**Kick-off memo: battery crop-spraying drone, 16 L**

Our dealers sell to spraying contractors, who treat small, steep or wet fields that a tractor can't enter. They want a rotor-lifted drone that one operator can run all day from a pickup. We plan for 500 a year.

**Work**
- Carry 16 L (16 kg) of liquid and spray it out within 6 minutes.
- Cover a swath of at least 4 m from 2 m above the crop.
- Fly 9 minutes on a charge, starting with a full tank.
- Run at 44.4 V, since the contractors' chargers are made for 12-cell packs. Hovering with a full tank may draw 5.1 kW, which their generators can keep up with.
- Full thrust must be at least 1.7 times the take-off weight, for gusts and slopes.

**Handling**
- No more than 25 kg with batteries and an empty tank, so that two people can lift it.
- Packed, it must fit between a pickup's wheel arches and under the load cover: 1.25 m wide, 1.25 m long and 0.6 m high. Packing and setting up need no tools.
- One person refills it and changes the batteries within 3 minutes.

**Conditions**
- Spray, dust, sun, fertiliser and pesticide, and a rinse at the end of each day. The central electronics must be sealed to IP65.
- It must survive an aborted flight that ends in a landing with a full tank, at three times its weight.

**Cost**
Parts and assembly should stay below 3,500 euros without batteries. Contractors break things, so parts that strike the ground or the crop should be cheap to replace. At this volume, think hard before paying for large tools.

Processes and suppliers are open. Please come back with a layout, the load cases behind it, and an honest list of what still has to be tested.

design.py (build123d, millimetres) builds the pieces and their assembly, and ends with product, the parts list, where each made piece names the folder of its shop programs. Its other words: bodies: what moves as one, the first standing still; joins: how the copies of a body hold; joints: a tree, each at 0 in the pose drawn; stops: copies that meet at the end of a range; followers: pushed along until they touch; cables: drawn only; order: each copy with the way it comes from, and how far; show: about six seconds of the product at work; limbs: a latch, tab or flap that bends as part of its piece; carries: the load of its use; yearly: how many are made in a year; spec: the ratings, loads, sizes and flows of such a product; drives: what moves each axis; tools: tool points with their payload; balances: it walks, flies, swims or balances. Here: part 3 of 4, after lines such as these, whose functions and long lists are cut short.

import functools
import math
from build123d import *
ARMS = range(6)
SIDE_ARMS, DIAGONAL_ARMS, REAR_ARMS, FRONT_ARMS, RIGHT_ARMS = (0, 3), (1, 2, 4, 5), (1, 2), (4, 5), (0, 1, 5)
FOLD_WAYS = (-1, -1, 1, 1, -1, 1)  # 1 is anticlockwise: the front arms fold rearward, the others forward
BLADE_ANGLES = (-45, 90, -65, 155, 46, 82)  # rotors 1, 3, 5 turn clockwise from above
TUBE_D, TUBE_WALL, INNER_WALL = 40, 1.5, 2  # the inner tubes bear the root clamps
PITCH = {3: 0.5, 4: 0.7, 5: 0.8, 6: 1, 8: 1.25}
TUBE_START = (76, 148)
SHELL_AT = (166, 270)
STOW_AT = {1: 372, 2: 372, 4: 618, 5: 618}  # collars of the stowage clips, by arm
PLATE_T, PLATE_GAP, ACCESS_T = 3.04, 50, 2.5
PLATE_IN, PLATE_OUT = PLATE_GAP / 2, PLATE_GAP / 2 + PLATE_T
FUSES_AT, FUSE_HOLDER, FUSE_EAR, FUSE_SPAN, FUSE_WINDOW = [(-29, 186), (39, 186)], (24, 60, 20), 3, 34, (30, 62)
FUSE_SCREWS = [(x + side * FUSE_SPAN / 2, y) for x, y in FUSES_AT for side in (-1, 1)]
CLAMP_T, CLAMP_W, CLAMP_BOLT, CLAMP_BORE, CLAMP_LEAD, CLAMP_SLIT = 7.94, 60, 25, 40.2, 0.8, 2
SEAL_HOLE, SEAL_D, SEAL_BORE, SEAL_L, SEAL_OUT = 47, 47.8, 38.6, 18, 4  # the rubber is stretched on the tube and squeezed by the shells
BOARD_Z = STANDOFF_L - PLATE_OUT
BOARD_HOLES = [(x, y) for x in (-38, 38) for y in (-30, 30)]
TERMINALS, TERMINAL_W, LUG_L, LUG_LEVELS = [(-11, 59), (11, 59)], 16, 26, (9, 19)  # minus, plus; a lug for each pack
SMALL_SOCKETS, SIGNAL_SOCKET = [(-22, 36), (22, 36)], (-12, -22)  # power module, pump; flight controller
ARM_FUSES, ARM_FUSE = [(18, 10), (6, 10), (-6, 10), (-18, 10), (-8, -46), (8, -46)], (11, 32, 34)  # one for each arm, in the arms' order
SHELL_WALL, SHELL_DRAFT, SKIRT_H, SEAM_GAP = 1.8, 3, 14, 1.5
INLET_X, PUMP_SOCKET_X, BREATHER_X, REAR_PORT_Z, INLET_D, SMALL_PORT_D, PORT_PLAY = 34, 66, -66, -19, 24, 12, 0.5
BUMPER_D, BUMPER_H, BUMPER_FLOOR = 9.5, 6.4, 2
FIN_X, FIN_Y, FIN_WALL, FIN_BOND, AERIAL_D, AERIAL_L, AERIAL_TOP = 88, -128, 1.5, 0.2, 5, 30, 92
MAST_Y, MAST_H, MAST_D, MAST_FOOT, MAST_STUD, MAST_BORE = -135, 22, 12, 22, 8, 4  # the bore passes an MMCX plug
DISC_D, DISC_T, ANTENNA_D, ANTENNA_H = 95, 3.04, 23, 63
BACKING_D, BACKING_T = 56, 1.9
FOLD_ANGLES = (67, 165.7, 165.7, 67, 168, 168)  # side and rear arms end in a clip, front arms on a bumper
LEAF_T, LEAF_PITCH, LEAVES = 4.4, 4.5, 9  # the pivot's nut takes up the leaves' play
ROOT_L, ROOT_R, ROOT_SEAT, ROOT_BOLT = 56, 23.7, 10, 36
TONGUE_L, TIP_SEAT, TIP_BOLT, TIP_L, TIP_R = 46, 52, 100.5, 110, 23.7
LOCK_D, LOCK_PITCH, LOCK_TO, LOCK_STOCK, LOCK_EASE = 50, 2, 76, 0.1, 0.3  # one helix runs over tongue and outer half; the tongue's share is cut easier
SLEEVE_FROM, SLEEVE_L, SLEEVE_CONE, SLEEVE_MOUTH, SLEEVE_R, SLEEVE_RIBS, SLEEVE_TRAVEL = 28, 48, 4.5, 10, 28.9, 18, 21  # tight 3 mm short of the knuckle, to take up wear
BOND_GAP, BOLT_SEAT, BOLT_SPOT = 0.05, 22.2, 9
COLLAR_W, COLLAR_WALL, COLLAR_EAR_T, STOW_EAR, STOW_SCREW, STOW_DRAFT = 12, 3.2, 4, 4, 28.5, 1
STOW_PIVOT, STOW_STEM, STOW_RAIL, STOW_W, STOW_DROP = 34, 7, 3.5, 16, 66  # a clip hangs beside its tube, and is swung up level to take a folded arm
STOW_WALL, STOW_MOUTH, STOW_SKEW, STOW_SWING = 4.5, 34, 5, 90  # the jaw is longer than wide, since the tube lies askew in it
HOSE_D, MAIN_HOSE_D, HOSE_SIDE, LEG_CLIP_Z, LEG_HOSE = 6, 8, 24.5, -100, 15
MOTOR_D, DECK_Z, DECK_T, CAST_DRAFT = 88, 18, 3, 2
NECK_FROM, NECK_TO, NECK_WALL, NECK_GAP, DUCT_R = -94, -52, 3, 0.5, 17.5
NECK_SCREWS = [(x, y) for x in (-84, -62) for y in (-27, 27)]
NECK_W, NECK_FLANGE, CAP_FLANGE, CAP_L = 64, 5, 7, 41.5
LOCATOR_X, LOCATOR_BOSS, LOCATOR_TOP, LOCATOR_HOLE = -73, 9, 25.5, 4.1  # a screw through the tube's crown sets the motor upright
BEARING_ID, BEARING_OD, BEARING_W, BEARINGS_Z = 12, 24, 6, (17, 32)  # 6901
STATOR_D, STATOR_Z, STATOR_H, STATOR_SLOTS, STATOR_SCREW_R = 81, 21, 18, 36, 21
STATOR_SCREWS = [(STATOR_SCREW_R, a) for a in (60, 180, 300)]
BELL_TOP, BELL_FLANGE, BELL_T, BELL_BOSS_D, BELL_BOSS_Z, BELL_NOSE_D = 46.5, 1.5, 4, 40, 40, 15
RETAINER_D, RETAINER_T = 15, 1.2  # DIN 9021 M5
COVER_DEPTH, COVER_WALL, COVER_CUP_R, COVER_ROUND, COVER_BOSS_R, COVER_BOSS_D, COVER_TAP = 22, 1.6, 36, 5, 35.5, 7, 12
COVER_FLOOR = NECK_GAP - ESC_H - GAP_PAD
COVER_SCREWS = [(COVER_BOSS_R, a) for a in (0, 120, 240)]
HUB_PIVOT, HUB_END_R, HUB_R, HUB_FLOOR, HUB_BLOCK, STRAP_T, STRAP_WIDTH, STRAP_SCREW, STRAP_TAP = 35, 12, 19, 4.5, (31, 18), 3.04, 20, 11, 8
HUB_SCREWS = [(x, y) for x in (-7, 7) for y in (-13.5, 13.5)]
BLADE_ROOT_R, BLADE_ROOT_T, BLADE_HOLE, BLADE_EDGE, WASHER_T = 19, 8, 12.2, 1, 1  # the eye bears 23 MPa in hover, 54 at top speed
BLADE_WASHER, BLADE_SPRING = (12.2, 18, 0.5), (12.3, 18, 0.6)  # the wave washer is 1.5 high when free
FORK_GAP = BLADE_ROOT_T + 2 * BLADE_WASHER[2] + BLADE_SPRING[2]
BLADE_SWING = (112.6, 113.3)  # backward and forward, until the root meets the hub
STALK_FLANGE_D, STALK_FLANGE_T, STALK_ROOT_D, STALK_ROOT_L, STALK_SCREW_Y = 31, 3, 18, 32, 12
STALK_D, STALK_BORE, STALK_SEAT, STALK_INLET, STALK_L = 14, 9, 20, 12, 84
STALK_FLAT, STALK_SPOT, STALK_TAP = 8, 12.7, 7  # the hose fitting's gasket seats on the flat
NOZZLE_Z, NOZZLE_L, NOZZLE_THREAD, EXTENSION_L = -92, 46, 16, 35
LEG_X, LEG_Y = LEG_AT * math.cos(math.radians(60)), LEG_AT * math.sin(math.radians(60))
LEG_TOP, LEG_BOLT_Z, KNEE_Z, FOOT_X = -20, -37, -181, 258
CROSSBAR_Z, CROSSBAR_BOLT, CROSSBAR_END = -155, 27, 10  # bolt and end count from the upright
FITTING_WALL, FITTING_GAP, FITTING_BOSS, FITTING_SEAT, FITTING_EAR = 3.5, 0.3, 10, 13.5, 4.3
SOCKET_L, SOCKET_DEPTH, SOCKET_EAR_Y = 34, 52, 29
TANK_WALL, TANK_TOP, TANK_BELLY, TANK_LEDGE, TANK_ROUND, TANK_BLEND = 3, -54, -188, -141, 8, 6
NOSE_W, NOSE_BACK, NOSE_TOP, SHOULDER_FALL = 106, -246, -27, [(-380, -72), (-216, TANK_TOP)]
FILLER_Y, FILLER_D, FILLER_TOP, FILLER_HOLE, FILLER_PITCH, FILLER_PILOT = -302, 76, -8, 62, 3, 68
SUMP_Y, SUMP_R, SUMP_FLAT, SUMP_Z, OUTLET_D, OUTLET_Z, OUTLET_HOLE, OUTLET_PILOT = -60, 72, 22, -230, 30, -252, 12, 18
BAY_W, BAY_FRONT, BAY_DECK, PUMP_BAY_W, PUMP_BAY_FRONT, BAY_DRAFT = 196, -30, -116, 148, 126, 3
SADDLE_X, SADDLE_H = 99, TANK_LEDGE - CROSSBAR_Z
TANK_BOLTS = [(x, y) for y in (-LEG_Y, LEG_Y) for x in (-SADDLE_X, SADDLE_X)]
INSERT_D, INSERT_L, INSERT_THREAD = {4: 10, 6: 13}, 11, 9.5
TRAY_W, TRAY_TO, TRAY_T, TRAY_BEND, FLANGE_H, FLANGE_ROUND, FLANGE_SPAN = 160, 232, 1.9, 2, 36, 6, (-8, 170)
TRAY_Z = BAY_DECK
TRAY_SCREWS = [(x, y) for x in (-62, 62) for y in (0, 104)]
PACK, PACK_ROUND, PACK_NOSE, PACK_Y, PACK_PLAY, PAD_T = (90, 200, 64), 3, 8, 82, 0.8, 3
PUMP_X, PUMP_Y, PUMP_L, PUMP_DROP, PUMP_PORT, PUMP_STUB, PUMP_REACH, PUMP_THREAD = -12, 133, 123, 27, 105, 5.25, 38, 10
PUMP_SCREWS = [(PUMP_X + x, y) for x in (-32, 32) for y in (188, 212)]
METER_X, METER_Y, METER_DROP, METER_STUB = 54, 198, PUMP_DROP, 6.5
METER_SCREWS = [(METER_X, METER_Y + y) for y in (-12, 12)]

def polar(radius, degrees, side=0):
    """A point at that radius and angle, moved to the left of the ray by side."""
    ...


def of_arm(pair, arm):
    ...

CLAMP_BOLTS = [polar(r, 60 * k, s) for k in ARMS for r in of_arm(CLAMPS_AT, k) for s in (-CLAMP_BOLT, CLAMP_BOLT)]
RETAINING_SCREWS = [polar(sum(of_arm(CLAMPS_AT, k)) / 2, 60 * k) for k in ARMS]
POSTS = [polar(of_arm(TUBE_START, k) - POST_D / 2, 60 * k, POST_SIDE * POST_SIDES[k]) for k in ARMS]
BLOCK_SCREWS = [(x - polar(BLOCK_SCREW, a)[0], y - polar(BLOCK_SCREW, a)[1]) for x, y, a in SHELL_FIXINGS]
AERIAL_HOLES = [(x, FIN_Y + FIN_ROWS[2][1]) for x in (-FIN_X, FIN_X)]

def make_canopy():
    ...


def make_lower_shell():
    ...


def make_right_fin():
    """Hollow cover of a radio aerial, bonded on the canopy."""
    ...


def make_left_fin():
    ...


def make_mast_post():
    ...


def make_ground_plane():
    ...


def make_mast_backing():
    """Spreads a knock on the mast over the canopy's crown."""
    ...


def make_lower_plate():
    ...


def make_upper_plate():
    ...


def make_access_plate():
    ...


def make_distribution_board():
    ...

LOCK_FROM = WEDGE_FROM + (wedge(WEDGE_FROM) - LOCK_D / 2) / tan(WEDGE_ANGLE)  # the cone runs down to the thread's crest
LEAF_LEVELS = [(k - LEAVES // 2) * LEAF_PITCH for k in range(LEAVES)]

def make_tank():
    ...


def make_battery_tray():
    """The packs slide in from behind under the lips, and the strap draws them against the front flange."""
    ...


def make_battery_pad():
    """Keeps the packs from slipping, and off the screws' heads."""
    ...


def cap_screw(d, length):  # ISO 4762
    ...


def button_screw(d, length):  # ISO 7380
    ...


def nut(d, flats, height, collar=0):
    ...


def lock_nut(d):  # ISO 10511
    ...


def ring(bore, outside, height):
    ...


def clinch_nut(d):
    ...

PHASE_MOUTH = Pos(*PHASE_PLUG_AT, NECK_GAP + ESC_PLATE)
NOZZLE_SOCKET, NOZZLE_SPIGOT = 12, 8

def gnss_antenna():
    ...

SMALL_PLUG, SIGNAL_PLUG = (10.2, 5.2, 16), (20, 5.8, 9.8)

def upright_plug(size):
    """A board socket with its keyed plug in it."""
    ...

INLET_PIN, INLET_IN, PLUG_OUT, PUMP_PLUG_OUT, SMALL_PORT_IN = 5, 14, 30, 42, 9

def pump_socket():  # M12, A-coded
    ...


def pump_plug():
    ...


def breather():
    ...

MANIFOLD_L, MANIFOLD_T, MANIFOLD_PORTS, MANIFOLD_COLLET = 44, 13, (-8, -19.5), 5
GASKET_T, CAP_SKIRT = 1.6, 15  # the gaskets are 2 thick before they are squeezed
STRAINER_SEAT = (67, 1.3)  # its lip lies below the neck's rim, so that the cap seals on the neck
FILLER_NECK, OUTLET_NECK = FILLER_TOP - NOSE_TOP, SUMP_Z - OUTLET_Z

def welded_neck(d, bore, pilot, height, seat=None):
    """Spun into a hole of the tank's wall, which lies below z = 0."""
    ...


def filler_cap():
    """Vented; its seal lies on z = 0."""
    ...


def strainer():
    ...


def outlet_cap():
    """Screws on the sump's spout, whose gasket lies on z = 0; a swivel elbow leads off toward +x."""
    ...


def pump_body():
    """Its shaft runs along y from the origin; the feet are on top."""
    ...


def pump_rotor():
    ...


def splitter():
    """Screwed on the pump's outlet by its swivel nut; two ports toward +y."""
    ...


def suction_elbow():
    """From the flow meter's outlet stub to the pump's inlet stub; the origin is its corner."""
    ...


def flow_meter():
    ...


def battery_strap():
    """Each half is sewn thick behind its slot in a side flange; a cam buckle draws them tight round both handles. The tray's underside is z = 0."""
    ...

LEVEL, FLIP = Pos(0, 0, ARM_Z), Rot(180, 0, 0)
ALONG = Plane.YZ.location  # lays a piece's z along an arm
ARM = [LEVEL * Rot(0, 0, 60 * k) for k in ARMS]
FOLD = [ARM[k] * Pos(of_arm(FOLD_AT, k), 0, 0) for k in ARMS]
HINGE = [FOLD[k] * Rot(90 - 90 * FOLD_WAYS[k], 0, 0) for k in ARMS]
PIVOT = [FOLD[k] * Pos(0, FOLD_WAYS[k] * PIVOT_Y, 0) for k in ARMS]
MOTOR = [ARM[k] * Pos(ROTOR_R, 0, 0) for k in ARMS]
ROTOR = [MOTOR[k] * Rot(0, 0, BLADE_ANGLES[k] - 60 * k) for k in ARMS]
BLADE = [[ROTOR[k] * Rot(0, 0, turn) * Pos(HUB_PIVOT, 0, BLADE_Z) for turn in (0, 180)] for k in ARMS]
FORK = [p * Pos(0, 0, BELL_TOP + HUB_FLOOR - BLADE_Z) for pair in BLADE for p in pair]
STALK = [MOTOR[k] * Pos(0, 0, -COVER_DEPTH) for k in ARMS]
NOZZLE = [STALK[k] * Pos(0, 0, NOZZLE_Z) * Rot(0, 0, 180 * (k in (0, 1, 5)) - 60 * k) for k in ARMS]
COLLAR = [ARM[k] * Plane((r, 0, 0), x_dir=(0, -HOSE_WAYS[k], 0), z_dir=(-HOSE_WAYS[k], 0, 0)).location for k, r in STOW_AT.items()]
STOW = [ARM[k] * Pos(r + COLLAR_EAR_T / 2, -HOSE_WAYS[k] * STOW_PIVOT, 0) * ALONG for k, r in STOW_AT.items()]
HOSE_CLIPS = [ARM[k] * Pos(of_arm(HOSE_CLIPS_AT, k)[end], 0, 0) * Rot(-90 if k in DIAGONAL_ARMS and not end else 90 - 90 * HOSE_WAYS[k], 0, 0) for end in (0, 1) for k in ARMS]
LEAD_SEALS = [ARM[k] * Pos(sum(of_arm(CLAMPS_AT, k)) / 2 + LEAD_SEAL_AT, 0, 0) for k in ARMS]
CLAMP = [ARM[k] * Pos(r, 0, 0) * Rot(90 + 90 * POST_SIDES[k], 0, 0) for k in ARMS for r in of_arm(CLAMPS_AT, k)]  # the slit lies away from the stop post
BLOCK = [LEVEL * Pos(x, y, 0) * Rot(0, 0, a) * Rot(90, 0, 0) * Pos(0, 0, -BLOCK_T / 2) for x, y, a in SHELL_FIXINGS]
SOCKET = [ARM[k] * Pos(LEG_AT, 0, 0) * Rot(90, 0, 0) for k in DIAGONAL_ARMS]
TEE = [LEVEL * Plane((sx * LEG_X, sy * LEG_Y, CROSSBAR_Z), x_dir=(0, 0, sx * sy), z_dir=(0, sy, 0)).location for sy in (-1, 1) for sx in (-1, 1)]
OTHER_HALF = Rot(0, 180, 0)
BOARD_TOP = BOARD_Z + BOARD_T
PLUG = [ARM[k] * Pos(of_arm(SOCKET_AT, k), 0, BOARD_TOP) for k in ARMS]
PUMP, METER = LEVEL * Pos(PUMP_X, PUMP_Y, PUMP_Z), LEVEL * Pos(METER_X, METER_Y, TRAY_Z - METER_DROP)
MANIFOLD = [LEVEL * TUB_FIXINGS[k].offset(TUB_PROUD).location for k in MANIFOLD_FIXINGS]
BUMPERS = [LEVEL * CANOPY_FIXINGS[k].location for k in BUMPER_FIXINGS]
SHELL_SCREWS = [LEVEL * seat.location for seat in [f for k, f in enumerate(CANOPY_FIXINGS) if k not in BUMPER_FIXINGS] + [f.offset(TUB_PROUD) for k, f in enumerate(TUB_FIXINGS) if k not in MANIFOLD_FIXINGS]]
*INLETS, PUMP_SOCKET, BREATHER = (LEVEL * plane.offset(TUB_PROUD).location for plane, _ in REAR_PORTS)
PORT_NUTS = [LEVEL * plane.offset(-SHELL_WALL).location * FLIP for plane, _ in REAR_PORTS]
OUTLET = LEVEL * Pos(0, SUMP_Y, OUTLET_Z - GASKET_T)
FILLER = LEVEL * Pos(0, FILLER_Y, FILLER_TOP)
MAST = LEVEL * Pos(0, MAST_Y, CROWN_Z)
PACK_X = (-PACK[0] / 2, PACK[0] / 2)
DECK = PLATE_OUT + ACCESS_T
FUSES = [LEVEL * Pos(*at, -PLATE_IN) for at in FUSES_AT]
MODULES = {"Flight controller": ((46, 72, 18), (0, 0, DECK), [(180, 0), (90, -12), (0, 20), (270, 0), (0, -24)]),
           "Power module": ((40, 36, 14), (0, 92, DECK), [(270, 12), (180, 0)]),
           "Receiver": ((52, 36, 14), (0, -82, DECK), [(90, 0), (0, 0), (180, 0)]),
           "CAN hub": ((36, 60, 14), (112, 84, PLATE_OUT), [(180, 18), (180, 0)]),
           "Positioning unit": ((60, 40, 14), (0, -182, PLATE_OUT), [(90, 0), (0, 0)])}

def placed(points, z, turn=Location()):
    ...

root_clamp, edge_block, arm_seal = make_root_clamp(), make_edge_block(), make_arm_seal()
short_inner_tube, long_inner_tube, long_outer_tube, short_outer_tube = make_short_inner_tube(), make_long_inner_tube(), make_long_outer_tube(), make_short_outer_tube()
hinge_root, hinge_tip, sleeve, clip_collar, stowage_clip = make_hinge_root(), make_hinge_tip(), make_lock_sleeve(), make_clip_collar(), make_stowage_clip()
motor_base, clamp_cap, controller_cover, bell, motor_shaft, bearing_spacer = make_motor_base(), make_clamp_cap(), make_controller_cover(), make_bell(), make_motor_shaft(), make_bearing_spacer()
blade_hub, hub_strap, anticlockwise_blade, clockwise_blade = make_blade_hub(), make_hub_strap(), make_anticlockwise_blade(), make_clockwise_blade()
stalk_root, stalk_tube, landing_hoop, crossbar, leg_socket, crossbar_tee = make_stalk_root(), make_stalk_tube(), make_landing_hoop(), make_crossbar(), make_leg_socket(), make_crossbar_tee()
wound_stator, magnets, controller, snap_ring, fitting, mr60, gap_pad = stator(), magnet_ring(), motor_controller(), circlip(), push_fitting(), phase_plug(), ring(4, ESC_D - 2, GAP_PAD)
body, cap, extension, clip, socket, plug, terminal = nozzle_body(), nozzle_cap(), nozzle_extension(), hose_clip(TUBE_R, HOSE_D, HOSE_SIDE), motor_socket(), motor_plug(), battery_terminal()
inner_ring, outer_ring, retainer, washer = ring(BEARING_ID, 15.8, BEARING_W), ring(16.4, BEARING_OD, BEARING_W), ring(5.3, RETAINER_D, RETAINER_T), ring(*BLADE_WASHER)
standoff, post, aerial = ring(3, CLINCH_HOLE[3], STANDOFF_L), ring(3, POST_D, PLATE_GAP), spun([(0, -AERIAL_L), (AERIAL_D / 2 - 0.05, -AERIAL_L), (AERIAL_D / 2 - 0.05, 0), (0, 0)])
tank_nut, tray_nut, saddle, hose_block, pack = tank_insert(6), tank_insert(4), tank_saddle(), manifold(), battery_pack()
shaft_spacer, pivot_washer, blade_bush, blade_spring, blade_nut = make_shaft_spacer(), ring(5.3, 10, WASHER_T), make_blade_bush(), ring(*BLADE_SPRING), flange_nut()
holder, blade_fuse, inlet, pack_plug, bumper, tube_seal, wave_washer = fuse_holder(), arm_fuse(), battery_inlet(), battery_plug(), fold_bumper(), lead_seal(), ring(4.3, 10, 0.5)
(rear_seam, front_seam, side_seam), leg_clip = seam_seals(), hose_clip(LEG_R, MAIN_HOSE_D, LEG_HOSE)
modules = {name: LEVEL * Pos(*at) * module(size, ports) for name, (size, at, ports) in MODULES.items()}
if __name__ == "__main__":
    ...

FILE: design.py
    hub_top, leaves, ear = BELL_TOP + HUB_FLOOR, LEAF_LEVELS[-1] + LEAF_T / 2, STOW_EAR + 1
    cross_bolts = [FOLD[k] * Pos(x, 0, 0) for x in (-ROOT_BOLT, TIP_BOLT) for k in ARMS]
    ears = [p * Pos(0, SOCKET_EAR_Y, 0) for p in SOCKET]
    stems = [*[p * Pos(0, LEG_BOLT_Z, 0) for p in SOCKET], *[p * Pos(0, y, 0) for y in (0, -CROSSBAR_BOLT) for p in TEE]]
    assembly = Compound(children=[
        LEVEL * Pos(0, 0, -PLATE_OUT) * make_lower_plate(),  # Lower plate-1
        LEVEL * Pos(0, 0, PLATE_IN) * make_upper_plate(),  # Upper plate-1
        LEVEL * Pos(0, 0, PLATE_OUT) * make_access_plate(),  # Access plate-1
        *[p * Pos(-CLAMP_T / 2, 0, 0) * ALONG * root_clamp for p in CLAMP],  # Root clamp
        *[p * cap_screw(4, 60) for p in placed(CLAMP_BOLTS, PLATE_OUT)],  # Clamp bolt
        *[p * clinch_nut(4) for p in placed(CLAMP_BOLTS, -PLATE_OUT, FLIP)],  # Clamp nut
        *[p * button_screw(3, 10) for p in placed(RETAINING_SCREWS, PLATE_OUT)],  # Retaining screw
        *[p * clinch_nut(3) for p in placed(RETAINING_SCREWS, PLATE_IN, FLIP)],  # Retaining nut
        *[p * post for p in placed(POSTS, -PLATE_IN)],  # Stop post
        *[p * edge_block for p in BLOCK],  # Edge block
        *[p * button_screw(3, 8) for p in placed(POSTS + BLOCK_SCREWS, -PLATE_OUT, FLIP) + placed(BLOCK_SCREWS, PLATE_OUT)],  # Plate screw
        *[p * button_screw(3, 10) for p in placed(POSTS, DECK)],  # Access screw
        *[p * standoff for p in placed(BOARD_HOLES, -PLATE_OUT)],  # Board standoff
        LEVEL * Pos(0, 0, BOARD_Z) * make_distribution_board(),  # Distribution board-1
        *[p * button_screw(3, 8) for p in placed(BOARD_HOLES, BOARD_TOP)],  # Board screw
        *[p * socket for p in PLUG],  # Motor socket
        *[p * plug for p in PLUG],  # Motor plug
        *[p * terminal for p in placed(TERMINALS, BOARD_TOP)],  # Battery terminal
        *[p * upright_plug(SMALL_PLUG) for p in placed(SMALL_SOCKETS, BOARD_TOP)],  # Supply socket
        LEVEL * Pos(*SIGNAL_SOCKET, BOARD_TOP) * upright_plug(SIGNAL_PLUG),  # Signal socket-1
        *[p * blade_fuse for p in placed(ARM_FUSES, BOARD_TOP)],  # Arm fuse
        *[p * holder for p in FUSES],  # Main fuse
        *[p * button_screw(3, 8) for p in placed(FUSE_SCREWS, FUSE_EAR - PLATE_IN)],  # Holder screw
        *[p * clinch_nut(3) for p in placed(FUSE_SCREWS, -PLATE_OUT, FLIP)],  # Holder nut
        modules["Flight controller"],  # Flight controller-1
        modules["Power module"],  # Power module-1
        modules["Receiver"],  # Receiver-1
        modules["CAN hub"],  # CAN hub-1
        modules["Positioning unit"],  # Positioning unit-1
        LEVEL * make_lower_shell(),  # Lower shell-1
        LEVEL * make_canopy(),  # Canopy-1
        LEVEL * rear_seam,  # Rear seam seal-1
        LEVEL * front_seam,  # Front seam seal-1
        *[LEVEL * Rot(0, 0, turn) * over * side_seam for turn in (0, 180) for over in (Location(), FLIP)],  # Side seam seal
        *[p * bumper for p in BUMPERS],  # Fold bumper
        *[p * Pos(0, 0, BUMPER_FLOOR) * button_screw(3, 10) for p in BUMPERS],  # Bumper screw
        *[p * button_screw(3, 8) for p in SHELL_SCREWS],  # Shell screw
        *[p * hose_block for p in MANIFOLD],  # Manifold
        *[p * Pos(0, 0, MANIFOLD_T) * button_screw(3, 20) for p in MANIFOLD],  # Manifold screw
        *[p * inlet for p in INLETS],  # Battery inlet
        *[p * nut(INLET_D, 27, 4) for p in PORT_NUTS[:2]],  # Inlet nut
        *[p * pack_plug for p in INLETS],  # Battery plug
        PUMP_SOCKET * pump_socket(),  # Pump socket-1
        PUMP_SOCKET * pump_plug(),  # Pump plug-1
        BREATHER * breather(),  # Breather-1
        *[p * nut(SMALL_PORT_D, 18, 6) for p in PORT_NUTS[2:]],  # Gland nut
        LEVEL * make_left_fin(),  # Left fin-1
        LEVEL * make_right_fin(),  # Right fin-1
        *[p * aerial for p in placed(AERIAL_HOLES, AERIAL_TOP)],  # Aerial
        MAST * make_mast_post(),  # Mast post-1
        MAST * Pos(0, 0, -SHELL_WALL - BACKING_T) * make_mast_backing(),  # Mast backing-1
        MAST * Pos(0, 0, -SHELL_WALL - BACKING_T) * FLIP * lock_nut(MAST_STUD),  # Mast nut-1
        MAST * Pos(0, 0, MAST_H) * make_ground_plane(),  # Ground plane-1
        MAST * Pos(0, 0, MAST_H + DISC_T) * gnss_antenna(),  # Satellite antenna-1
        *[ARM[k] * Pos(TUBE_START[0], 0, 0) * short_inner_tube for k in SIDE_ARMS],  # Short inner tube
        *[ARM[k] * Pos(TUBE_START[1], 0, 0) * long_inner_tube for k in DIAGONAL_ARMS],  # Long inner tube
        *[ARM[k] * Pos(of_arm(SHELL_AT, k) + SEAL_OUT - SEAL_L, 0, 0) * ALONG * arm_seal for k in ARMS],  # Arm seal
        *[p * ALONG * tube_seal for p in LEAD_SEALS],  # Lead seal
        *[p * hinge_root for p in HINGE],  # Hinge root
        *[p * hinge_tip for p in HINGE],  # Hinge tip
        *[p * Pos(0, 0, leaves + WASHER_T) * cap_screw(5, 50) for p in PIVOT],  # Fold pivot
        *[p * Pos(0, 0, z) * pivot_washer for z in (leaves, -leaves - WASHER_T) for p in PIVOT],  # Fold washer
        *[p * Pos(0, 0, -leaves - WASHER_T) * FLIP * lock_nut(5) for p in PIVOT],  # Fold nut
        *[p * Pos(SLEEVE_FROM, 0, 0) * ALONG * sleeve for p in FOLD],  # Lock sleeve
        *[p * Pos(0, 0, BOLT_SEAT) * cap_screw(4, 50) for p in cross_bolts],  # Cross bolt
        *[p * Pos(0, 0, -BOLT_SEAT) * Rot(180, 0, 30) * lock_nut(4) for p in cross_bolts],  # Cross nut
        *[FOLD[k] * Pos(TIP_SEAT, 0, 0) * long_outer_tube for k in SIDE_ARMS],  # Long outer tube
        *[FOLD[k] * Pos(TIP_SEAT, 0, 0) * short_outer_tube for k in DIAGONAL_ARMS],  # Short outer tube
        *[p * clip_collar for p in COLLAR],  # Clip collar
        *[p * stowage_clip for p in STOW],  # Stowage clip
        *[p * Pos(0, 0, -COLLAR_EAR_T) * FLIP * wave_washer for p in STOW],  # Clip spring
        *[p * Pos(0, 0, -COLLAR_EAR_T - 0.5) * FLIP * cap_screw(4, 30) for p in STOW],  # Clip pivot
        *[p * Pos(0, 0, STOW_W) * lock_nut(4) for p in STOW],  # Clip pivot nut
        *[p * Pos(ear, STOW_SCREW, 0) * Rot(0, 90, 0) * cap_screw(3, 16) for p in COLLAR],  # Clip screw
        *[p * Pos(-ear, STOW_SCREW, 0) * Rot(0, -90, 0) * lock_nut(3) for p in COLLAR],  # Clip nut
        *[p * clip for p in HOSE_CLIPS],  # Hose clip
        *[p * motor_base for p in MOTOR],  # Motor base
        *[p * Pos(LOCATOR_X, 0, LOCATOR_TOP) * cap_screw(4, 8) for p in MOTOR],  # Locating screw
        *[p * clamp_cap for p in MOTOR],  # Clamp cap
        *[p * Pos(x, y, NECK_GAP + NECK_FLANGE) * cap_screw(4, 12) for p in MOTOR for x, y in NECK_SCREWS],  # Neck screw
        *[p * Pos(0, 0, z) * outer_ring for z in BEARINGS_Z for p in MOTOR],  # Bearing outer ring
        *[p * Pos(0, 0, z) * inner_ring for z in BEARINGS_Z for p in MOTOR],  # Bearing inner ring
        *[p * Pos(0, 0, BEARINGS_Z[0] + BEARING_W) * bearing_spacer for p in MOTOR],  # Bearing spacer
        *[p * Pos(0, 0, BEARINGS_Z[0] + BEARING_W) * shaft_spacer for p in ROTOR],  # Shaft spacer
        *[p * Pos(0, 0, BEARINGS_Z[0]) * snap_ring for p in MOTOR],  # Circlip
        *[p * wound_stator for p in MOTOR],  # Stator
        *[p * Pos(*polar(*at), DECK_Z - DECK_T) * FLIP * cap_screw(3, 8) for p in MOTOR for at in STATOR_SCREWS],  # Stator screw
        *[p * magnets for p in ROTOR],  # Magnet ring
        *[p * bell for p in ROTOR],  # Bell
        *[p * motor_shaft for p in ROTOR],  # Motor shaft
        *[p * Pos(0, 0, BEARINGS_Z[0] - RETAINER_T) * retainer for p in ROTOR],  # Thrust washer
        *[p * Pos(0, 0, BEARINGS_Z[0] - RETAINER_T) * FLIP * button_screw(5, 10) for p in ROTOR],  # Shaft screw
        *[p * controller for p in MOTOR],  # Motor controller
        *[p * PHASE_MOUTH * mr60 for p in MOTOR],  # Phase plug
        *[p * Pos(0, 0, COVER_FLOOR) * gap_pad for p in MOTOR],  # Gap pad
        *[p * controller_cover for p in MOTOR],  # Controller cover
        *[p * Pos(*polar(*at), -COVER_DEPTH) * FLIP * button_screw(3, 30) for p in MOTOR for at in COVER_SCREWS],  # Cover screw
        *[p * Pos(0, 0, BELL_TOP) * blade_hub for p in ROTOR],  # Blade hub
        *[p * Pos(x, y, hub_top) * cap_screw(3, 10) for p in ROTOR for x, y in HUB_SCREWS],  # Hub screw
        *[p * Pos(0, 0, hub_top + FORK_GAP) * hub_strap for p in ROTOR],  # Hub strap
        *[p * Pos(x, 0, hub_top + FORK_GAP + STRAP_T) * button_screw(3, 8) for p in ROTOR for x in (-STRAP_SCREW, STRAP_SCREW)],  # Strap screw
        *[p * anticlockwise_blade for pair in BLADE[1::2] for p in pair],  # Anticlockwise blade
        *[p * clockwise_blade for pair in BLADE[0::2] for p in pair],  # Clockwise blade
        *[p * blade_spring for p in FORK],  # Blade spring
        *[p * Pos(0, 0, z) * washer for z in (BLADE_SPRING[2], FORK_GAP - BLADE_WASHER[2]) for p in FORK],  # Blade washer
        *[p * Pos(0, 0, FORK_GAP / 2) * blade_bush for p in FORK],  # Blade bush
        *[p * Pos(0, 0, -HUB_FLOOR) * FLIP * button_screw(5, 25) for p in FORK],  # Blade bolt
        *[p * Pos(0, 0, FORK_GAP + STRAP_T) * blade_nut for p in FORK],  # Blade nut
        *[p * stalk_root for p in STALK],  # Stalk root
        *[p * Pos(0, y, -STALK_FLANGE_T) * FLIP * button_screw(3, 8) for p in STALK for y in (-STALK_SCREW_Y, STALK_SCREW_Y)],  # Stalk screw
        *[p * Pos(-STALK_FLAT, 0, -STALK_INLET) * Rot(0, -90, 0) * fitting for p in STALK],  # Hose fitting
        *[p * Pos(0, 0, -STALK_SEAT) * stalk_tube for p in STALK],  # Stalk tube
        *[p * body for p in NOZZLE],  # Nozzle body
        *[NOZZLE[k] * Pos(0, 0, -NOZZLE_L) * extension for k in SIDE_ARMS],  # Nozzle extension
        *[NOZZLE[k] * Pos(0, 0, -NOZZLE_L - EXTENSION_L * (k in SIDE_ARMS)) * cap for k in ARMS],  # Nozzle cap
        *[LEVEL * Rot(0, 0, turn) * landing_hoop for turn in (0, 180)],  # Landing hoop
        *[p * crossbar for p in placed([(0, -LEG_Y), (0, LEG_Y)], CROSSBAR_Z)],  # Crossbar
        *[p * leg_clip for p in placed([(-LEG_X, LEG_Y), (LEG_X, LEG_Y)], LEG_CLIP_Z, Rot(0, 90, 0))],  # Leg clip
        *[p * turn * leg_socket for turn in (Location(), OTHER_HALF) for p in SOCKET],  # Leg socket
        *[p * turn * crossbar_tee for turn in (Location(), OTHER_HALF) for p in TEE],  # Crossbar tee
        *[p * Pos(0, 0, FITTING_EAR) * cap_screw(4, 16) for p in ears],  # Ear bolt
        *[p * Pos(0, 0, FITTING_SEAT) * cap_screw(4, 35) for p in stems],  # Leg bolt
        *[p * OTHER_HALF * Pos(0, 0, z) * lock_nut(4) for z, places in ((FITTING_EAR, ears), (FITTING_SEAT, stems)) for p in places],  # Leg nut
        LEVEL * make_tank(),  # Tank-1
        *[p * tank_nut for p in placed(TANK_BOLTS, TANK_LEDGE, FLIP)],  # Tank insert
        *[p * saddle for turn in (Location(), FLIP) for p in placed(TANK_BOLTS, CROSSBAR_Z, turn)],  # Tank saddle
        *[p * button_screw(6, 35) for p in placed(TANK_BOLTS, CROSSBAR_Z - SADDLE_H, FLIP)],  # Tank bolt
        LEVEL * Pos(0, FILLER_Y, NOSE_TOP) * welded_neck(FILLER_D, FILLER_HOLE, FILLER_PILOT, FILLER_NECK, STRAINER_SEAT),  # Filler neck-1
        LEVEL * Pos(0, SUMP_Y, SUMP_Z) * FLIP * welded_neck(OUTLET_D, OUTLET_HOLE, OUTLET_PILOT, OUTLET_NECK),  # Outlet neck-1
        FILLER * Pos(0, 0, -STRAINER_SEAT[1]) * strainer(),  # Strainer-1
        FILLER * ring(FILLER_HOLE, FILLER_D + 0.05, GASKET_T),  # Filler gasket-1
        FILLER * Pos(0, 0, GASKET_T) * filler_cap(),  # Filler cap-1

        OUTLET * ring(OUTLET_HOLE, OUTLET_D - 2, GASKET_T),  # Outlet gasket-1
        OUTLET * outlet_cap(),  # Outlet cap-1
        *[p * tray_nut for p in placed(TRAY_SCREWS, BAY_DECK)],  # Tray insert
        LEVEL * Pos(0, 0, TRAY_Z) * make_battery_tray(),  # Battery tray-1
        *[p * button_screw(4, 10) for p in placed(TRAY_SCREWS, TRAY_Z + TRAY_T)],  # Tray screw
        PUMP * pump_body(),  # Pump-1
        PUMP * pump_rotor(),  # Pump rotor-1
        PUMP * splitter(),  # Splitter-1
        METER * flow_meter(),  # Flow meter-1
        METER * Pos(0, PUMP_Y + PUMP_PORT - METER_Y, 0) * suction_elbow(),  # Suction elbow-1
        *[p * button_screw(3, 8) for p in placed(PUMP_SCREWS + METER_SCREWS, TRAY_Z + TRAY_T)],  # Pump screw
        LEVEL * Pos(0, 0, TRAY_Z + TRAY_T) * make_battery_pad(),  # Battery pad-1
        *[p * pack for p in placed([(x, PACK_Y) for x in PACK_X], TRAY_Z + TRAY_T + PAD_T)],  # Battery
        LEVEL * Pos(0, 0, TRAY_Z) * battery_strap(),  # Battery strap-1
    ])


# ---------------------------------------------------------------- the product
def spot(place, x=0, y=0, z=0):
    return [round(v, 2) for v in (place * Pos(x, y, z)).position]


def way(place, x=0, y=0, z=0):
    return [round(v, 5) for v in (place * Pos(x, y, z)).position - place.position]


def copies(name, first, last=None):
    return [f"{name}-{n}" for n in range(first, (last or first) + 1)]


def on_arm(name, k, each=1, row=0):
    """The copies of a piece on arm k, which has so many of them in each row of six."""
    return copies(name, (6 * row + k) * each + 1, (6 * row + k + 1) * each)


def inner_tube(k):
    return f"Short inner tube-{SIDE_ARMS.index(k) + 1}" if k in SIDE_ARMS else f"Long inner tube-{DIAGONAL_ARMS.index(k) + 1}"


def outer_tube(k):
    return f"Long outer tube-{SIDE_ARMS.index(k) + 1}" if k in SIDE_ARMS else f"Short outer tube-{DIAGONAL_ARMS.index(k) + 1}"


def blade_of(k, n):
    return f"{('Clockwise', 'Anticlockwise')[k % 2]} blade-{k // 2 * 2 + n + 1}"


def made(name, material, finish, *threads, **more):
    return {name: {"folder": name.lower().replace(" ", "_"), "material": material, "finish": finish, **({"threads": list(threads)} if threads else {}), **more}}


def unit(name, bought, material, finish, grams, *threads, **more):
    return {name: {"bought": bought, "material": material, "finish": finish, "grams": grams, **({"threads": list(threads)} if threads else {}), **more}}


def thread(male, d, start, end, pitch=None):
    return {"male": male, "d": d, "pitch": pitch or PITCH[d], "from": list(start), "to": list(end)}


BLUE, BLACK, CARBON, ANODISED = "#1479c4 plastic", "#1d1e21 plastic", "#222327 plastic", "#1f2023 anodised"
LAMINATE, NYLON, ALLOY, SHEET, EXTRUDED, ROLLED = "phenolic laminate", "PA6-GF30", "aluminium 6061-T6", "aluminium 5052-H32", "aluminium 6063-T6", "carbon fibre"
MOTOR_NAME = "frameless outrunner motor 8118, 100 rpm/V, 44.4 V, 28 A continuous, 60 A peak"
PUMP_NAME = "diaphragm pump with brushless motor 44.4 V 60 W, 5 L/min, with its controller and a bypass relief valve set to 4 bar"
SEAM_NAME = "H-section edge seal for 1.8 mm sheet, cut to length"
# Screws that go into metal without a lock nut are set with thread locker
STANDARD = {"Clamp bolt": "ISO4762 M4x60", "Clamp nut": "CLINCH M4", "Retaining screw": "ISO7380 M3x10", "Retaining nut": "CLINCH M3", "Plate screw": "ISO7380 M3x8", "Access screw": "ISO7380 M3x10", "Board standoff": "STANDOFF M3x8",
            "Board screw": "ISO7380 M3x8", "Shell screw": "ISO7380 M3x8", "Manifold screw": "ISO7380 M3x20", "Bumper screw": "ISO7380 M3x10", "Gland nut": "ISO4035 M12x1.5", "Mast nut": "ISO7040 M8", "Holder screw": "ISO7380 M3x8", "Holder nut": "CLINCH M3",
            "Fold pivot": "ISO4762 M5x50", "Fold washer": "ISO7089 M5", "Fold nut": "ISO7040 M5", "Cross bolt": "ISO4762 M4x50", "Cross nut": "ISO10511 M4", "Clip screw": "ISO4762 M3x16", "Clip nut": "ISO10511 M3",
            "Clip pivot": "ISO4762 M4x30", "Clip pivot nut": "ISO10511 M4", "Locating screw": "ISO4762 M4x8", "Strap screw": "ISO7380 M3x8",
            "Neck screw": "ISO4762 M4x12", "Bearing outer ring": "BEARING 6901", "Bearing inner ring": "BEARING 6901", "Stator screw": "ISO4762 M3x8", "Shaft screw": "ISO7380 M5x10",
            "Cover screw": "ISO7380 M3x30", "Hub screw": "ISO4762 M3x10", "Blade bolt": "ISO7380 M5x25", "Stalk screw": "ISO7380 M3x8", "Ear bolt": "ISO4762 M4x16",
            "Leg bolt": "ISO4762 M4x35", "Leg nut": "ISO10511 M4", "Tank bolt": "ISO7380 M6x35", "Tray screw": "ISO7380 M4x10", "Pump screw": "ISO7380 M3x8"}
PIECES = {
    **made("Lower plate", ALLOY, ANODISED), **made("Upper plate", ALLOY, ANODISED), **made("Access plate", LAMINATE, CARBON), **made("Battery tray", SHEET, ANODISED), **made("Battery pad", "foam", "black rubber"),
    **made("Root clamp", ALLOY, ANODISED), **made("Edge block", ALLOY, ANODISED), **made("Distribution board", "FR4", "#17181a plastic"),
    **made("Lower shell", "ASA", BLUE), **made("Canopy", "ASA", BLUE), **made("Left fin", "PA12", BLUE), **made("Right fin", "PA12", BLUE),
    **made("Mast post", ALLOY, ANODISED), **made("Ground plane", SHEET, ANODISED), **made("Mast backing", SHEET, ANODISED), **made("Arm seal", "rubber EPDM", "black rubber"),
    **made("Short inner tube", ROLLED, CARBON), **made("Long inner tube", ROLLED, CARBON), **made("Long outer tube", ROLLED, CARBON), **made("Short outer tube", ROLLED, CARBON),
    **made("Hinge root", NYLON, BLACK, thread(True, LOCK_D, (round(LOCK_FROM), 0, 0), (TONGUE_L, 0, 0), LOCK_PITCH)),
    **made("Clip collar", "PA6", BLACK), **made("Stowage clip", "PA6", BLACK),
    **made("Hinge tip", NYLON, BLACK, thread(True, LOCK_D, (round(LOCK_FROM), 0, 0), (LOCK_TO, 0, 0), LOCK_PITCH)),
    **made("Lock sleeve", NYLON, BLACK, thread(False, LOCK_D, (0, 0, SLEEVE_MOUTH), (0, 0, SLEEVE_L), LOCK_PITCH)),
    **made("Motor base", "aluminium A380", "#1479c4 paint"), **made("Clamp cap", EXTRUDED, "#1479c4 paint"), **made("Controller cover", "aluminium A380", "#1479c4 paint"),
    **made("Bell", ALLOY, "aluminium"), **made("Motor shaft", "stainless steel 420", "stainless steel"), **made("Bearing spacer", ALLOY, "aluminium"), **made("Shaft spacer", ALLOY, "aluminium"),
    **made("Blade hub", ALLOY, ANODISED), **made("Hub strap", ALLOY, ANODISED), **made("Blade bush", "stainless steel 303", "stainless steel"), **made("Anticlockwise blade", NYLON, BLACK), **made("Clockwise blade", NYLON, BLACK),
    **made("Stalk root", ALLOY, ANODISED), **made("Stalk tube", "TPU", BLACK),
    **made("Landing hoop", ALLOY, ANODISED), **made("Crossbar", ALLOY, ANODISED), **made("Leg socket", NYLON, BLACK), **made("Crossbar tee", NYLON, BLACK),
    **made("Tank", "HDPE", "#eef1f2 plastic"),
    **{name: {"bought": bought} for name, bought in STANDARD.items()},
    **unit("Stop post", "round spacer M3 x 50, tapped both ends", "aluminium", "aluminium", 2, thread(False, 3, (0, 0, 0), (0, 0, 10)), thread(False, 3, (0, 0, PLATE_GAP), (0, 0, PLATE_GAP - 10))),
    **unit("Motor socket", "XT60I board socket 60 A with signal pin", "PA6", "#e8b820 plastic", 4), **unit("Motor plug", "XT60I plug 60 A with signal pin", "PA6", "#e8b820 plastic", 4),
    **unit("Supply socket", "XT30 board socket with plug 15 A", "PA6", "#e8b820 plastic", 2), **unit("Signal socket", "JST XH 7-pin board socket with plug", "PA6", "white plastic", 1),
    **unit("Battery terminal", "M8 press-fit terminal, 36 pins, 360 A, with two ring lugs and a rubber boot", "brass", "black rubber", 42),
    **unit("Main fuse", "MIDI bolt-down fuse 125 A 58 V in its covered holder", NYLON, BLACK, 45),
    **unit("Arm fuse", "MAXI blade fuse 60 A 58 V in its board holder", NYLON, BLACK, 20),
    **unit("Flight controller", "flight controller 5 V 2 W, two inertial sensors and barometer", "aluminium", ANODISED, 87),
    **unit("Power module", "power module 44.4 V to 5 V and 12 V, fused, with voltage sensing", "aluminium", ANODISED, 41),
    **unit("Receiver", "2.4 GHz control and telemetry receiver 5 V 1 W", "ABS", BLACK, 28), **unit("CAN hub", "CAN hub with pump and flow meter ports 5 V", "ABS", BLACK, 35),
    **unit("Positioning unit", "RTK satellite receiver with compass 5 V 1 W", "aluminium", ANODISED, 55),
    **unit("Aerial", "2.4 GHz sleeve aerial", "ABS", BLACK, 2),
    **unit("Satellite antenna", "helical satellite antenna, M8 socket", "ASA", BLACK, 30, thread(False, MAST_STUD, (0, 0, 0), (0, 0, 9))),
    **unit("Manifold", "push-fit manifold, one 8 mm port to three 6 mm ports", "acetal (POM)", BLACK, 20),
    **unit("Battery inlet", "two-pole keyed anti-spark panel socket 180 A, IP67, with its gasket", "PA6", "#e8b820 plastic", 24, thread(True, INLET_D, (0, 0, 0), (0, 0, -INLET_IN), 1)),
    **unit("Inlet nut", "panel nut M24 x 1", "PA6", BLACK, 2, thread(False, INLET_D, (0, 0, 0), (0, 0, 4), 1)),
    **unit("Battery plug", "two-pole keyed anti-spark plug 180 A, IP67", "PA6", "#e8b820 plastic", 26),
    **unit("Pump socket", "five-pin M12 panel socket 60 V 4 A, IP67, with its gasket", "PA6", BLACK, 9, thread(True, SMALL_PORT_D, (0, 0, 0), (0, 0, -SMALL_PORT_IN), 1.5), thread(False, SMALL_PORT_D, (0, 0, 12), (0, 0, 4), 1)),
    **unit("Pump plug", "five-pin M12 plug 60 V 4 A, IP67", "PA6", BLACK, 10, thread(True, SMALL_PORT_D, (0, 0, 12), (0, 0, 5), 1)),
    **unit("Breather", "membrane vent M12 x 1.5, IP67, with its gasket", "PA6", BLACK, 2, thread(True, SMALL_PORT_D, (0, 0, 0), (0, 0, -SMALL_PORT_IN), 1.5)),
    **unit("Rear seam seal", SEAM_NAME + ", 250 mm", "rubber EPDM", "black rubber", 4), **unit("Front seam seal", SEAM_NAME + ", 310 mm", "rubber EPDM", "black rubber", 5),
    **unit("Side seam seal", SEAM_NAME + ", 200 mm", "rubber EPDM", "black rubber", 3),
    **unit("Lead seal", "slit three-hole seal insert for 36 mm conduit", "rubber EPDM", "black rubber", 11),
    **unit("Fold bumper", "screw-on rubber bumper 9.5 x 6.4 with steel washer", "rubber EPDM", "black rubber", 0.6),
    **unit("Leg clip", "hose clip, 19 mm tube to 8 mm hose", "PA6", BLACK, 0.8),
    **unit("Hose clip", "hose clip, 40 mm tube to 6 mm hose", "PA6", BLACK, 1.3),
    **unit("Circlip", "circlip DIN 472 24 x 1.2, stainless", "stainless spring steel 301", "stainless steel", 1.4, flexible=True),
    **unit("Thrust washer", "washer DIN 9021 M5, stainless", "stainless steel 304", "stainless steel", 1.5),
    **unit("Blade washer", "nylon washer 12.2 x 18 x 0.5", "PA6", BLACK, 0.1),
    **unit("Blade spring", "wave spring washer 12.3 x 18 x 0.3, free height 1.5, 70 N", "stainless spring steel 301", "stainless steel", 0.3, flexible=True),  # drawn flat
    **unit("Clip spring", "wave spring washer 4.3 x 10 x 0.2, free height 1.5, 30 N", "stainless spring steel 301", "stainless steel", 0.1, flexible=True),  # drawn flat
    **unit("Blade nut", "flanged lock nut DIN 6926 M5", "steel", "zinc steel", 1.8, thread(False, 5, (0, 0, 0), (0, 0, 5.2))),
    **unit("Stator", MOTOR_NAME, "copper", "copper", 340, *[thread(False, 3, (*polar(*p), DECK_Z), (*polar(*p), DECK_Z + 8)) for p in STATOR_SCREWS]),
    **unit("Magnet ring", MOTOR_NAME, "steel", "#b9c6d2 paint", 122),
    **unit("Motor controller", "potted field-oriented motor controller 44.4 V 80 A, with MR60 socket", "aluminium", ANODISED, 85),
    **unit("Phase plug", "MR60 three-pole keyed plug 60 A", "PA6", "#e8b820 plastic", 4), **unit("Gap pad", "self-adhesive thermal gap pad 60 x 1, 3 W/m K", "silicone", "grey rubber", 7),
    **unit("Hose fitting", "push-fit stud fitting M5 for 6 mm hose", "acetal (POM)", BLACK, 3, thread(True, 5, (0, 0, 0), (0, 0, -4.5))),
    **unit("Nozzle body", "spray nozzle body with diaphragm anti-drip valve", NYLON, BLACK, 24, thread(True, NOZZLE_THREAD, (0, 0, -NOZZLE_L), (0, 0, -NOZZLE_L - NOZZLE_SPIGOT), 1.5)),
    **unit("Nozzle extension", "nozzle extension 35 mm", "acetal (POM)", BLACK, 10, thread(False, NOZZLE_THREAD, (0, 0, 0), (0, 0, -NOZZLE_SPIGOT - 1), 1.5), thread(True, NOZZLE_THREAD, (0, 0, -EXTENSION_L), (0, 0, -EXTENSION_L - NOZZLE_SPIGOT), 1.5)),
    **unit("Nozzle cap", "nozzle cap with flat-fan tip 110-015 and its strainer", "acetal (POM)", "#24503f plastic", 7, thread(False, NOZZLE_THREAD, (0, 0, 0), (0, 0, -NOZZLE_SPIGOT - 1), 1.5)),
    **unit("Tank insert", "blind mould-in insert M6, knurled and grooved, stainless", "stainless steel 316", "stainless steel", 9, thread(False, 6, (0, 0, 0), (0, 0, -INSERT_THREAD))),
    **unit("Tray insert", "blind mould-in insert M4, knurled and grooved, stainless", "stainless steel 316", "stainless steel", 6, thread(False, 4, (0, 0, 0), (0, 0, -INSERT_THREAD))),
    **unit("Tank saddle", "saddle washer M6 for 19 mm tube", "PA6", BLACK, 2),
    **unit("Filler neck", "spin-weld tank neck, 76 mm thread", "HDPE", "#eef1f2 plastic", 32, thread(True, FILLER_D, (0, 0, FILLER_NECK), (0, 0, 4), FILLER_PITCH)),
    **unit("Outlet neck", "spin-weld tank spigot M30 x 2", "HDPE", BLACK, 14, thread(True, OUTLET_D, (0, 0, OUTLET_NECK), (0, 0, 4), 2)),
    **unit("Strainer", "basket strainer 62 mm, 150 micron", "PP", "#eef1f2 plastic", 12),
    **unit("Filler gasket", "flat gasket 76 x 62 x 2", "silicone", "white rubber", 3), **unit("Outlet gasket", "flat gasket 28 x 12 x 2", "silicone", "white rubber", 1),
    **unit("Filler cap", "vented tank cap, 76 mm thread", "PP", "#eef1f2 plastic", 48, thread(False, FILLER_D, (0, 0, -CAP_SKIRT), (0, 0, -2), FILLER_PITCH)),
    **unit("Outlet cap", "tank outlet cap M30 x 2 with swivel elbow for 8 mm hose", "PP", BLACK, 12, thread(False, OUTLET_D, (0, 0, 13), (0, 0, 1), 2)),
    **unit("Pump", PUMP_NAME, "PA6-GF30", BLACK, 290, thread(True, PUMP_THREAD, (-PUMP_REACH, PUMP_PORT, 0), (12 - PUMP_REACH, PUMP_PORT, 0), 1),
           *[thread(False, 3, (x - PUMP_X, y - PUMP_Y, PUMP_DROP), (x - PUMP_X, y - PUMP_Y, PUMP_DROP - 7)) for x, y in PUMP_SCREWS]),
    **unit("Pump rotor", PUMP_NAME, "steel", "steel", 100),
    **unit("Suction elbow", "push-on elbow 13 mm to 10.5 mm", "PP", BLACK, 7),
    **unit("Splitter", "push-fit Y splitter for 8 mm hose, with swivel nut M10 x 1, 16 bar", "acetal (POM)", BLACK, 9, thread(False, PUMP_THREAD, (11 - PUMP_REACH, PUMP_PORT, 0), (-PUMP_REACH, PUMP_PORT, 0), 1)),
    **unit("Flow meter", "turbine flow meter 5 V, 0.3 to 6 L/min", "acetal (POM)", BLACK, 38, *[thread(False, 3, (0, y - METER_Y, METER_DROP), (0, y - METER_Y, METER_DROP - 7)) for _, y in METER_SCREWS]),
    **unit("Battery", "cased lithium polymer battery pack 44.4 V 11 Ah 20 C with handle, protection board, thermistor and balance socket", "ABS", "#2b2d31 plastic", 2500),
    **unit("Battery strap", "webbing strap 25 mm with cam buckle", "fabric", "black fabric", 30),
}

BODIES, JOINTS, STOPS, JOINS, DRIVES = {"frame": ["Lower plate-1"], "pump shaft": ["Pump rotor-1"], "filler cap": ["Filler cap-1", "Filler gasket-1"]}, [], [], [], []
PRESSED_ON_BOARD, SOLDERED_ON_BOARD = copies("Battery terminal", 1, 2), [*copies("Supply socket", 1, 2), "Signal socket-1", *copies("Arm fuse", 1, 6)]
UNLOCKED = 360 * SLEEVE_TRAVEL / LOCK_PITCH
STOWED_ON = {k: n + 1 for n, k in enumerate(STOW_AT)}
CAUGHT_BY = {0: 5, 1: 1, 2: 2, 3: 4}  # the arm whose clip takes a folded one. A caught side arm shuts the front arm in against its bumper
BESIDE = {1: 0, 2: 3, 4: 3, 5: 0}  # the side arm that a diagonal one folds toward
PARK_ASIDE = 12  # a side rotor is parked this far out, clear of the front one's blades
PRONG_ROOT = (STOW_STEM + 1, 23.5 - STOW_DROP)  # the jaw bends from beside its stem
LIMBS, FOLLOWERS = [], []


def ready_to_fold(k):
    """Hub across the arm, both blades laid inboard, sleeve run back."""
    n, across = k + 1, 60 * k + 90 + (PARK_ASIDE * FOLD_WAYS[k] if k in SIDE_ARMS else 0)
    turn = (across - BLADE_ANGLES[k] + 90) % 180 - 90
    swing = 90 if (BLADE_ANGLES[k] + turn - across) % 360 == 0 else -90
    return {f"rotor {n}": turn, f"blade {n}a": swing, f"blade {n}b": -swing, f"lock {n}": UNLOCKED}


for k in ARMS:
    n, angle = k + 1, FOLD_ANGLES[k]
    carried = [f"{name}-{STOWED_ON[k]}" for name in ("Clip collar", "Clip screw", "Clip nut", "Clip spring", "Clip pivot", "Clip pivot nut")] if k in FRONT_ARMS else []
    BODIES[f"arm {n}"] = [outer_tube(k), *carried, *([f"Nozzle extension-{SIDE_ARMS.index(k) + 1}", f"Hose clip-{n}"] if k in SIDE_ARMS else []),
                          *[f"{name}-{n}" for name in ("Hinge tip", "Motor base", "Locating screw", "Clamp cap", "Bearing outer ring", "Bearing spacer", "Circlip", "Stator", "Motor controller", "Phase plug", "Gap pad",
                                                       "Controller cover", "Stalk root", "Hose fitting", "Stalk tube", "Nozzle body", "Nozzle cap")],
                          *[f"{name}-{n + 6}" for name in ("Cross bolt", "Cross nut", "Hose clip", "Bearing outer ring")],
                          *on_arm("Neck screw", k, 4), *on_arm("Stator screw", k, 3), *on_arm("Cover screw", k, 3), *on_arm("Stalk screw", k, 2)]
    BODIES[f"sleeve {n}"] = [f"Lock sleeve-{n}"]
    BODIES[f"rotor {n}"] = [*[f"{name}-{n}" for name in ("Bell", "Magnet ring", "Motor shaft", "Bearing inner ring", "Shaft spacer", "Thrust washer", "Shaft screw", "Blade hub", "Hub strap")], f"Bearing inner ring-{n + 6}",
                            *on_arm("Hub screw", k, 4), *[copy for name in ("Strap screw", "Blade bolt", "Blade nut", "Blade bush", "Blade spring", "Blade washer") for copy in on_arm(name, k, 2)], *on_arm("Blade washer", k, 2, 1)]
    first = {**ready_to_fold(CAUGHT_BY[k]), f"fold {CAUGHT_BY[k] + 1}": FOLD_ANGLES[CAUGHT_BY[k]]} if k in SIDE_ARMS else ready_to_fold(BESIDE[k])
    if k in CAUGHT_BY:
        m = STOWED_ON[CAUGHT_BY[k]]
        first[f"clip {m}"], meeting = STOW_SWING, [outer_tube(k), f"Stowage clip-{m}"]
        for letter, side in (("a", 1), ("b", -1)):
            prong, (left, right) = f"prong {m}{letter}", sorted((side * PRONG_ROOT[0], side * TUBE_D))
            LIMBS.append({"name": prong, "of": f"Stowage clip-{m}", "box": [[left, -STOW_DROP - TUBE_D, -1], [right, PRONG_ROOT[1] + STOW_WALL, STOW_W + 1]],
                          "at": spot(STOW[m - 1], side * PRONG_ROOT[0], PRONG_ROOT[1], STOW_W / 2), "axis": way(STOW[m - 1], z=side), "range": [0, 6]})
            FOLLOWERS.append({"joint": prong, "between": [prong, outer_tube(k)], "toward": -1})
    else:
        meeting = [f"Motor base-{n}", f"Fold bumper-{FRONT_ARMS.index(k) + 1}"]
    # The sleeve holds an arm straight; folded, the stowage clips hold it
    JOINTS += [{"name": f"fold {n}", "type": "hinge", "on": "frame", "moves": f"arm {n}", "at": spot(PIVOT[k]), "axis": [0, 0, FOLD_WAYS[k]], "range": [0, angle],
                "after": {**first, **ready_to_fold(k)}, "holds_by": [f"Lock sleeve-{n}", f"Hinge root-{n}"]},
               {"name": f"lock {n}", "type": "screw", "on": f"arm {n}", "moves": f"sleeve {n}", "at": spot(FOLD[k]), "axis": way(FOLD[k], 1), "pitch": LOCK_PITCH, "range": [0, UNLOCKED]},
               {"name": f"rotor {n}", "type": "hinge", "on": f"arm {n}", "moves": f"rotor {n}", "at": spot(MOTOR[k], z=STATOR_Z), "axis": [0, 0, 1]}]
    STOPS += [{"joint": f"fold {n}", "at": 0, "between": [f"Hinge tip-{n}", f"Hinge root-{n}"]}, {"joint": f"fold {n}", "at": angle, "between": meeting},
              {"joint": f"lock {n}", "at": 0, "between": [f"Lock sleeve-{n}", f"Hinge tip-{n}"]}, {"joint": f"lock {n}", "at": UNLOCKED, "between": [f"Lock sleeve-{n}", f"Cross bolt-{n + 6}"]}]
    DRIVES.append({"joint": f"rotor {n}", "by": [f"Stator-{n}", f"Magnet ring-{n}"], "rated": 2.6, "peak": 5.5, "speed": 4400 * 6})  # 27 A and 58 A; top speed takes 48 V
    swing = [-BLADE_SWING[1 - k % 2], BLADE_SWING[k % 2]]
    for m, letter in enumerate("ab"):
        name = f"blade {n}{letter}"
        BODIES[name] = [blade_of(k, m)]
        JOINTS.append({"name": name, "type": "hinge", "on": f"rotor {n}", "moves": name, "at": spot(BLADE[k][m]), "axis": [0, 0, 1], "range": swing, "holds_by": [f"Blade washer-{1 + 2 * k + m}", blade_of(k, m)]})
        STOPS += [{"joint": name, "at": end, "between": [blade_of(k, m), f"Blade hub-{n}"]} for end in swing]
    JOINS += [[inner_tube(k), f"Hinge root-{n}", "glue"], [outer_tube(k), f"Hinge tip-{n}", "glue"], [f"Lead seal-{n}", inner_tube(k), "press"], *[[clamp, inner_tube(k), "clamp"] for clamp in on_arm("Root clamp", k, 2)],
              [f"Hose clip-{n}", outer_tube(k) if k in SIDE_ARMS else inner_tube(k), "clamp"], [f"Hose clip-{n + 6}", outer_tube(k), "clamp"], [f"Motor base-{n}", outer_tube(k), "clamp"], [f"Clamp cap-{n}", outer_tube(k), "clamp"],
              *[[f"Bearing outer ring-{n + row}", f"Motor base-{n}", "press"] for row in (0, 6)], [f"Retaining nut-{n}", "Upper plate-1", "press"], *[[nut_copy, "Lower plate-1", "press"] for nut_copy in on_arm("Clamp nut", k, 4)],
              [f"Motor shaft-{n}", f"Bell-{n}", "press"], [f"Magnet ring-{n}", f"Bell-{n}", "glue"], [f"Stalk tube-{n}", f"Stalk root-{n}", "glue"], [f"Nozzle body-{n}", f"Stalk tube-{n}", "glue"],
              [f"Gap pad-{n}", f"Motor controller-{n}", "glue"],
              [f"Motor socket-{n}", "Distribution board-1", "solder"], [f"Motor plug-{n}", f"Motor socket-{n}", "press"], [f"Phase plug-{n}", f"Motor controller-{n}", "press"]]  # a plug is held by its sprung contacts
for k, n in STOWED_ON.items():
    pair = [f"Stowage clip-{n}", f"Clip collar-{n}"]
    BODIES[f"clip {n}"] = pair[:1]
    JOINTS.append({"name": f"clip {n}", "type": "hinge", "on": f"arm {k + 1}" if k in FRONT_ARMS else "frame", "moves": f"clip {n}", "at": spot(STOW[n - 1]), "axis": way(COLLAR[n - 1], z=1), "range": [0, STOW_SWING], "holds_by": pair})
    STOPS += [{"joint": f"clip {n}", "at": end, "between": pair} for end in (0, STOW_SWING)]
    JOINS.append([pair[1], outer_tube(k) if k in FRONT_ARMS else inner_tube(k), "clamp"])
SEAM_SEALS = ["Rear seam seal-1", "Front seam seal-1", *copies("Side seam seal", 1, 4)]
JOINS += [*[[f"{name}-1", "Access plate-1" if at[2] == DECK else "Upper plate-1", "glue"] for name, (_, at, _) in MODULES.items()],  # on self-adhesive damping pads, which aren't drawn
          *[[part, "Distribution board-1", "solder"] for part in SOLDERED_ON_BOARD], *[[part, "Distribution board-1", "press"] for part in PRESSED_ON_BOARD],
          *[[part, "Lower plate-1", "press"] for part in copies("Holder nut", 1, 4) + copies("Board standoff", 1, 4)],
          *[[seal, "Lower shell-1", "glue"] for seal in SEAM_SEALS], *[["Tank-1", insert, "overmould"] for insert in copies("Tank insert", 1, 4) + copies("Tray insert", 1, 4)],
          *[[f"Battery plug-{n}", f"Battery inlet-{n}", "press"] for n in (1, 2)],  # held by its sprung contacts
          ["Suction elbow-1", "Pump-1", "press"], ["Suction elbow-1", "Flow meter-1", "press"],  # push-fit collets with O-rings
          ["Filler neck-1", "Tank-1", "weld"], ["Outlet neck-1", "Tank-1", "weld"], ["Battery pad-1", "Battery tray-1", "glue"], ["Leg clip-1", "Landing hoop-2", "clamp"], ["Leg clip-2", "Landing hoop-1", "clamp"],
          ["Left fin-1", "Canopy-1", "glue"], ["Right fin-1", "Canopy-1", "glue"], ["Aerial-1", "Canopy-1", "glue"], ["Aerial-2", "Canopy-1", "glue"],
          ["Filler gasket-1", "Filler cap-1", "press"],  # the soft liner is pushed in behind the cap's thread
          *[["Battery strap-1", held, "tie"] for held in ("Battery tray-1", "Battery-1", "Battery-2")]]
JOINTS += [{"name": "pump", "type": "hinge", "on": "frame", "moves": "pump shaft", "at": spot(PUMP, y=35), "axis": [0, 1, 0]},
           {"name": "filler", "type": "screw", "on": "frame", "moves": "filler cap", "at": spot(FILLER), "axis": [0, 0, 1], "pitch": FILLER_PITCH, "range": [0, 1500], "comes_out": True}]
DRIVES.append({"joint": "pump", "by": ["Pump-1", "Pump rotor-1"], "rated": 0.13, "peak": 0.3, "speed": 3500 * 6})

UP, DOWN = [0, 0, 1], [0, 0, -1]


def put(names, source=None, travel=30, **more):
    return {"put": [names] if isinstance(names, str) else names, **({"from": source, "travel": travel} if source else {}), **more}


def six(name, each=1, row=0):
    return copies(name, 6 * each * row + 1, 6 * each * (row + 1))


def group(name, steps, source, travel):
    return [{"group": name, "steps": steps}, put("@" + name, source, travel)]


def stowage_steps(k):
    m, out, inward = STOWED_ON[k], way(ARM[k], 1), way(ARM[k], -1)
    return [put(f"Clip collar-{m}", out if k in FRONT_ARMS else inward, 250), put(f"Clip screw-{m}", way(COLLAR[m - 1], 1), 20), put(f"Clip nut-{m}", way(COLLAR[m - 1], -1), 10),
            put(f"Stowage clip-{m}", out, 10), put(f"Clip spring-{m}", inward, 10), put(f"Clip pivot-{m}", inward, 35), put(f"Clip pivot nut-{m}", out, 12)]


def arm_steps(k):
    """An arm is built on the bench, from its hinge both ways; there its leads are drawn through and sealed, and its motor is plugged in."""
    n, out, inward = k + 1, way(ARM[k], 1), way(ARM[k], -1)
    return [put(f"Hinge root-{n}"), put(inner_tube(k), inward, 50), put(f"Cross bolt-{n}", UP, 60), put(f"Cross nut-{n}", DOWN, 12), put(f"Hinge tip-{n}", out, 45),
            put(f"Fold washer-{n}", UP, 10), put(f"Fold pivot-{n}", UP, 55), put(f"Fold washer-{n + 6}", DOWN, 12), put(f"Fold nut-{n}", DOWN, 12),
            put(f"Lock sleeve-{n}", out, 90), put(outer_tube(k), out, 62), put(f"Cross bolt-{n + 6}", UP, 60), put(f"Cross nut-{n + 6}", DOWN, 12),
            put(f"Hose clip-{n}", out if k in SIDE_ARMS else inward, 360), *(stowage_steps(k) if k in STOW_AT else []), put(f"Arm seal-{n}", inward, 140), put(f"Hose clip-{n + 6}", out, 120),
            *group(f"motor {n}", motor_steps(k), UP, 30), put(f"Locating screw-{n}", UP, 12), put(f"Clamp cap-{n}", DOWN, 30), put(on_arm("Neck screw", k, 4), UP, 16),
            *group(f"controller {n}", [put(f"Motor controller-{n}"), put(f"Phase plug-{n}", inward, 10)], DOWN, 20), put(f"Gap pad-{n}", DOWN, 10), put(f"Controller cover-{n}", DOWN, 20), put(on_arm("Cover screw", k, 3), DOWN, 35),
            put(f"Lead seal-{n}", inward, 80)]


def propeller_steps(k):
    """A propeller is bolted up and balanced on the bench."""
    pairs = [on_arm("Blade bush", k, 2), on_arm("Blade spring", k, 2), on_arm("Blade washer", k, 2), [blade_of(k, m) for m in (0, 1)], on_arm("Blade washer", k, 2, 1)]
    return [put(f"Blade hub-{k + 1}"), *[put(pair, UP, 15) for pair in pairs], put(f"Hub strap-{k + 1}", UP, 10), put(on_arm("Strap screw", k, 2), UP, 12), put(on_arm("Blade bolt", k, 2), DOWN, 30), put(on_arm("Blade nut", k, 2), UP, 12)]


def motor_steps(k):
    """A motor is built aside, where its bearings can be pressed."""
    n = k + 1
    upper, lower = ([f"Bearing outer ring-{m}", f"Bearing inner ring-{m}"] for m in (n + 6, n))
    return [put(f"Motor base-{n}"), put(upper, DOWN, 45), put([f"Bearing spacer-{n}", f"Shaft spacer-{n}"], DOWN, 40), put(lower, DOWN, 30), put(f"Circlip-{n}", DOWN, 25), put(f"Stator-{n}", UP, 30), put(on_arm("Stator screw", k, 3), DOWN, 25),
            *group(f"bell {n}", [put(f"Bell-{n}"), put(f"Motor shaft-{n}", UP, 35), put(f"Magnet ring-{n}", DOWN, 30)], UP, 35), put(f"Thrust washer-{n}", DOWN, 25), put(f"Shaft screw-{n}", DOWN, 30)]


def tee_steps(name, n, place, bolts, nuts):
    front, back = way(place, z=1), way(place, z=-1)
    return [put(f"{name}-{n}", front, 30), put(f"{name}-{n + 4}", back, 30), put(bolts, front, 40), put([f"Leg nut-{m}" for m in nuts], back, 12)]


REARWARD, FORWARD, SHELL_WAYS = way(INLETS[0], z=1), way(INLETS[0], z=-1), [way(p, z=1) for p in SHELL_SCREWS]
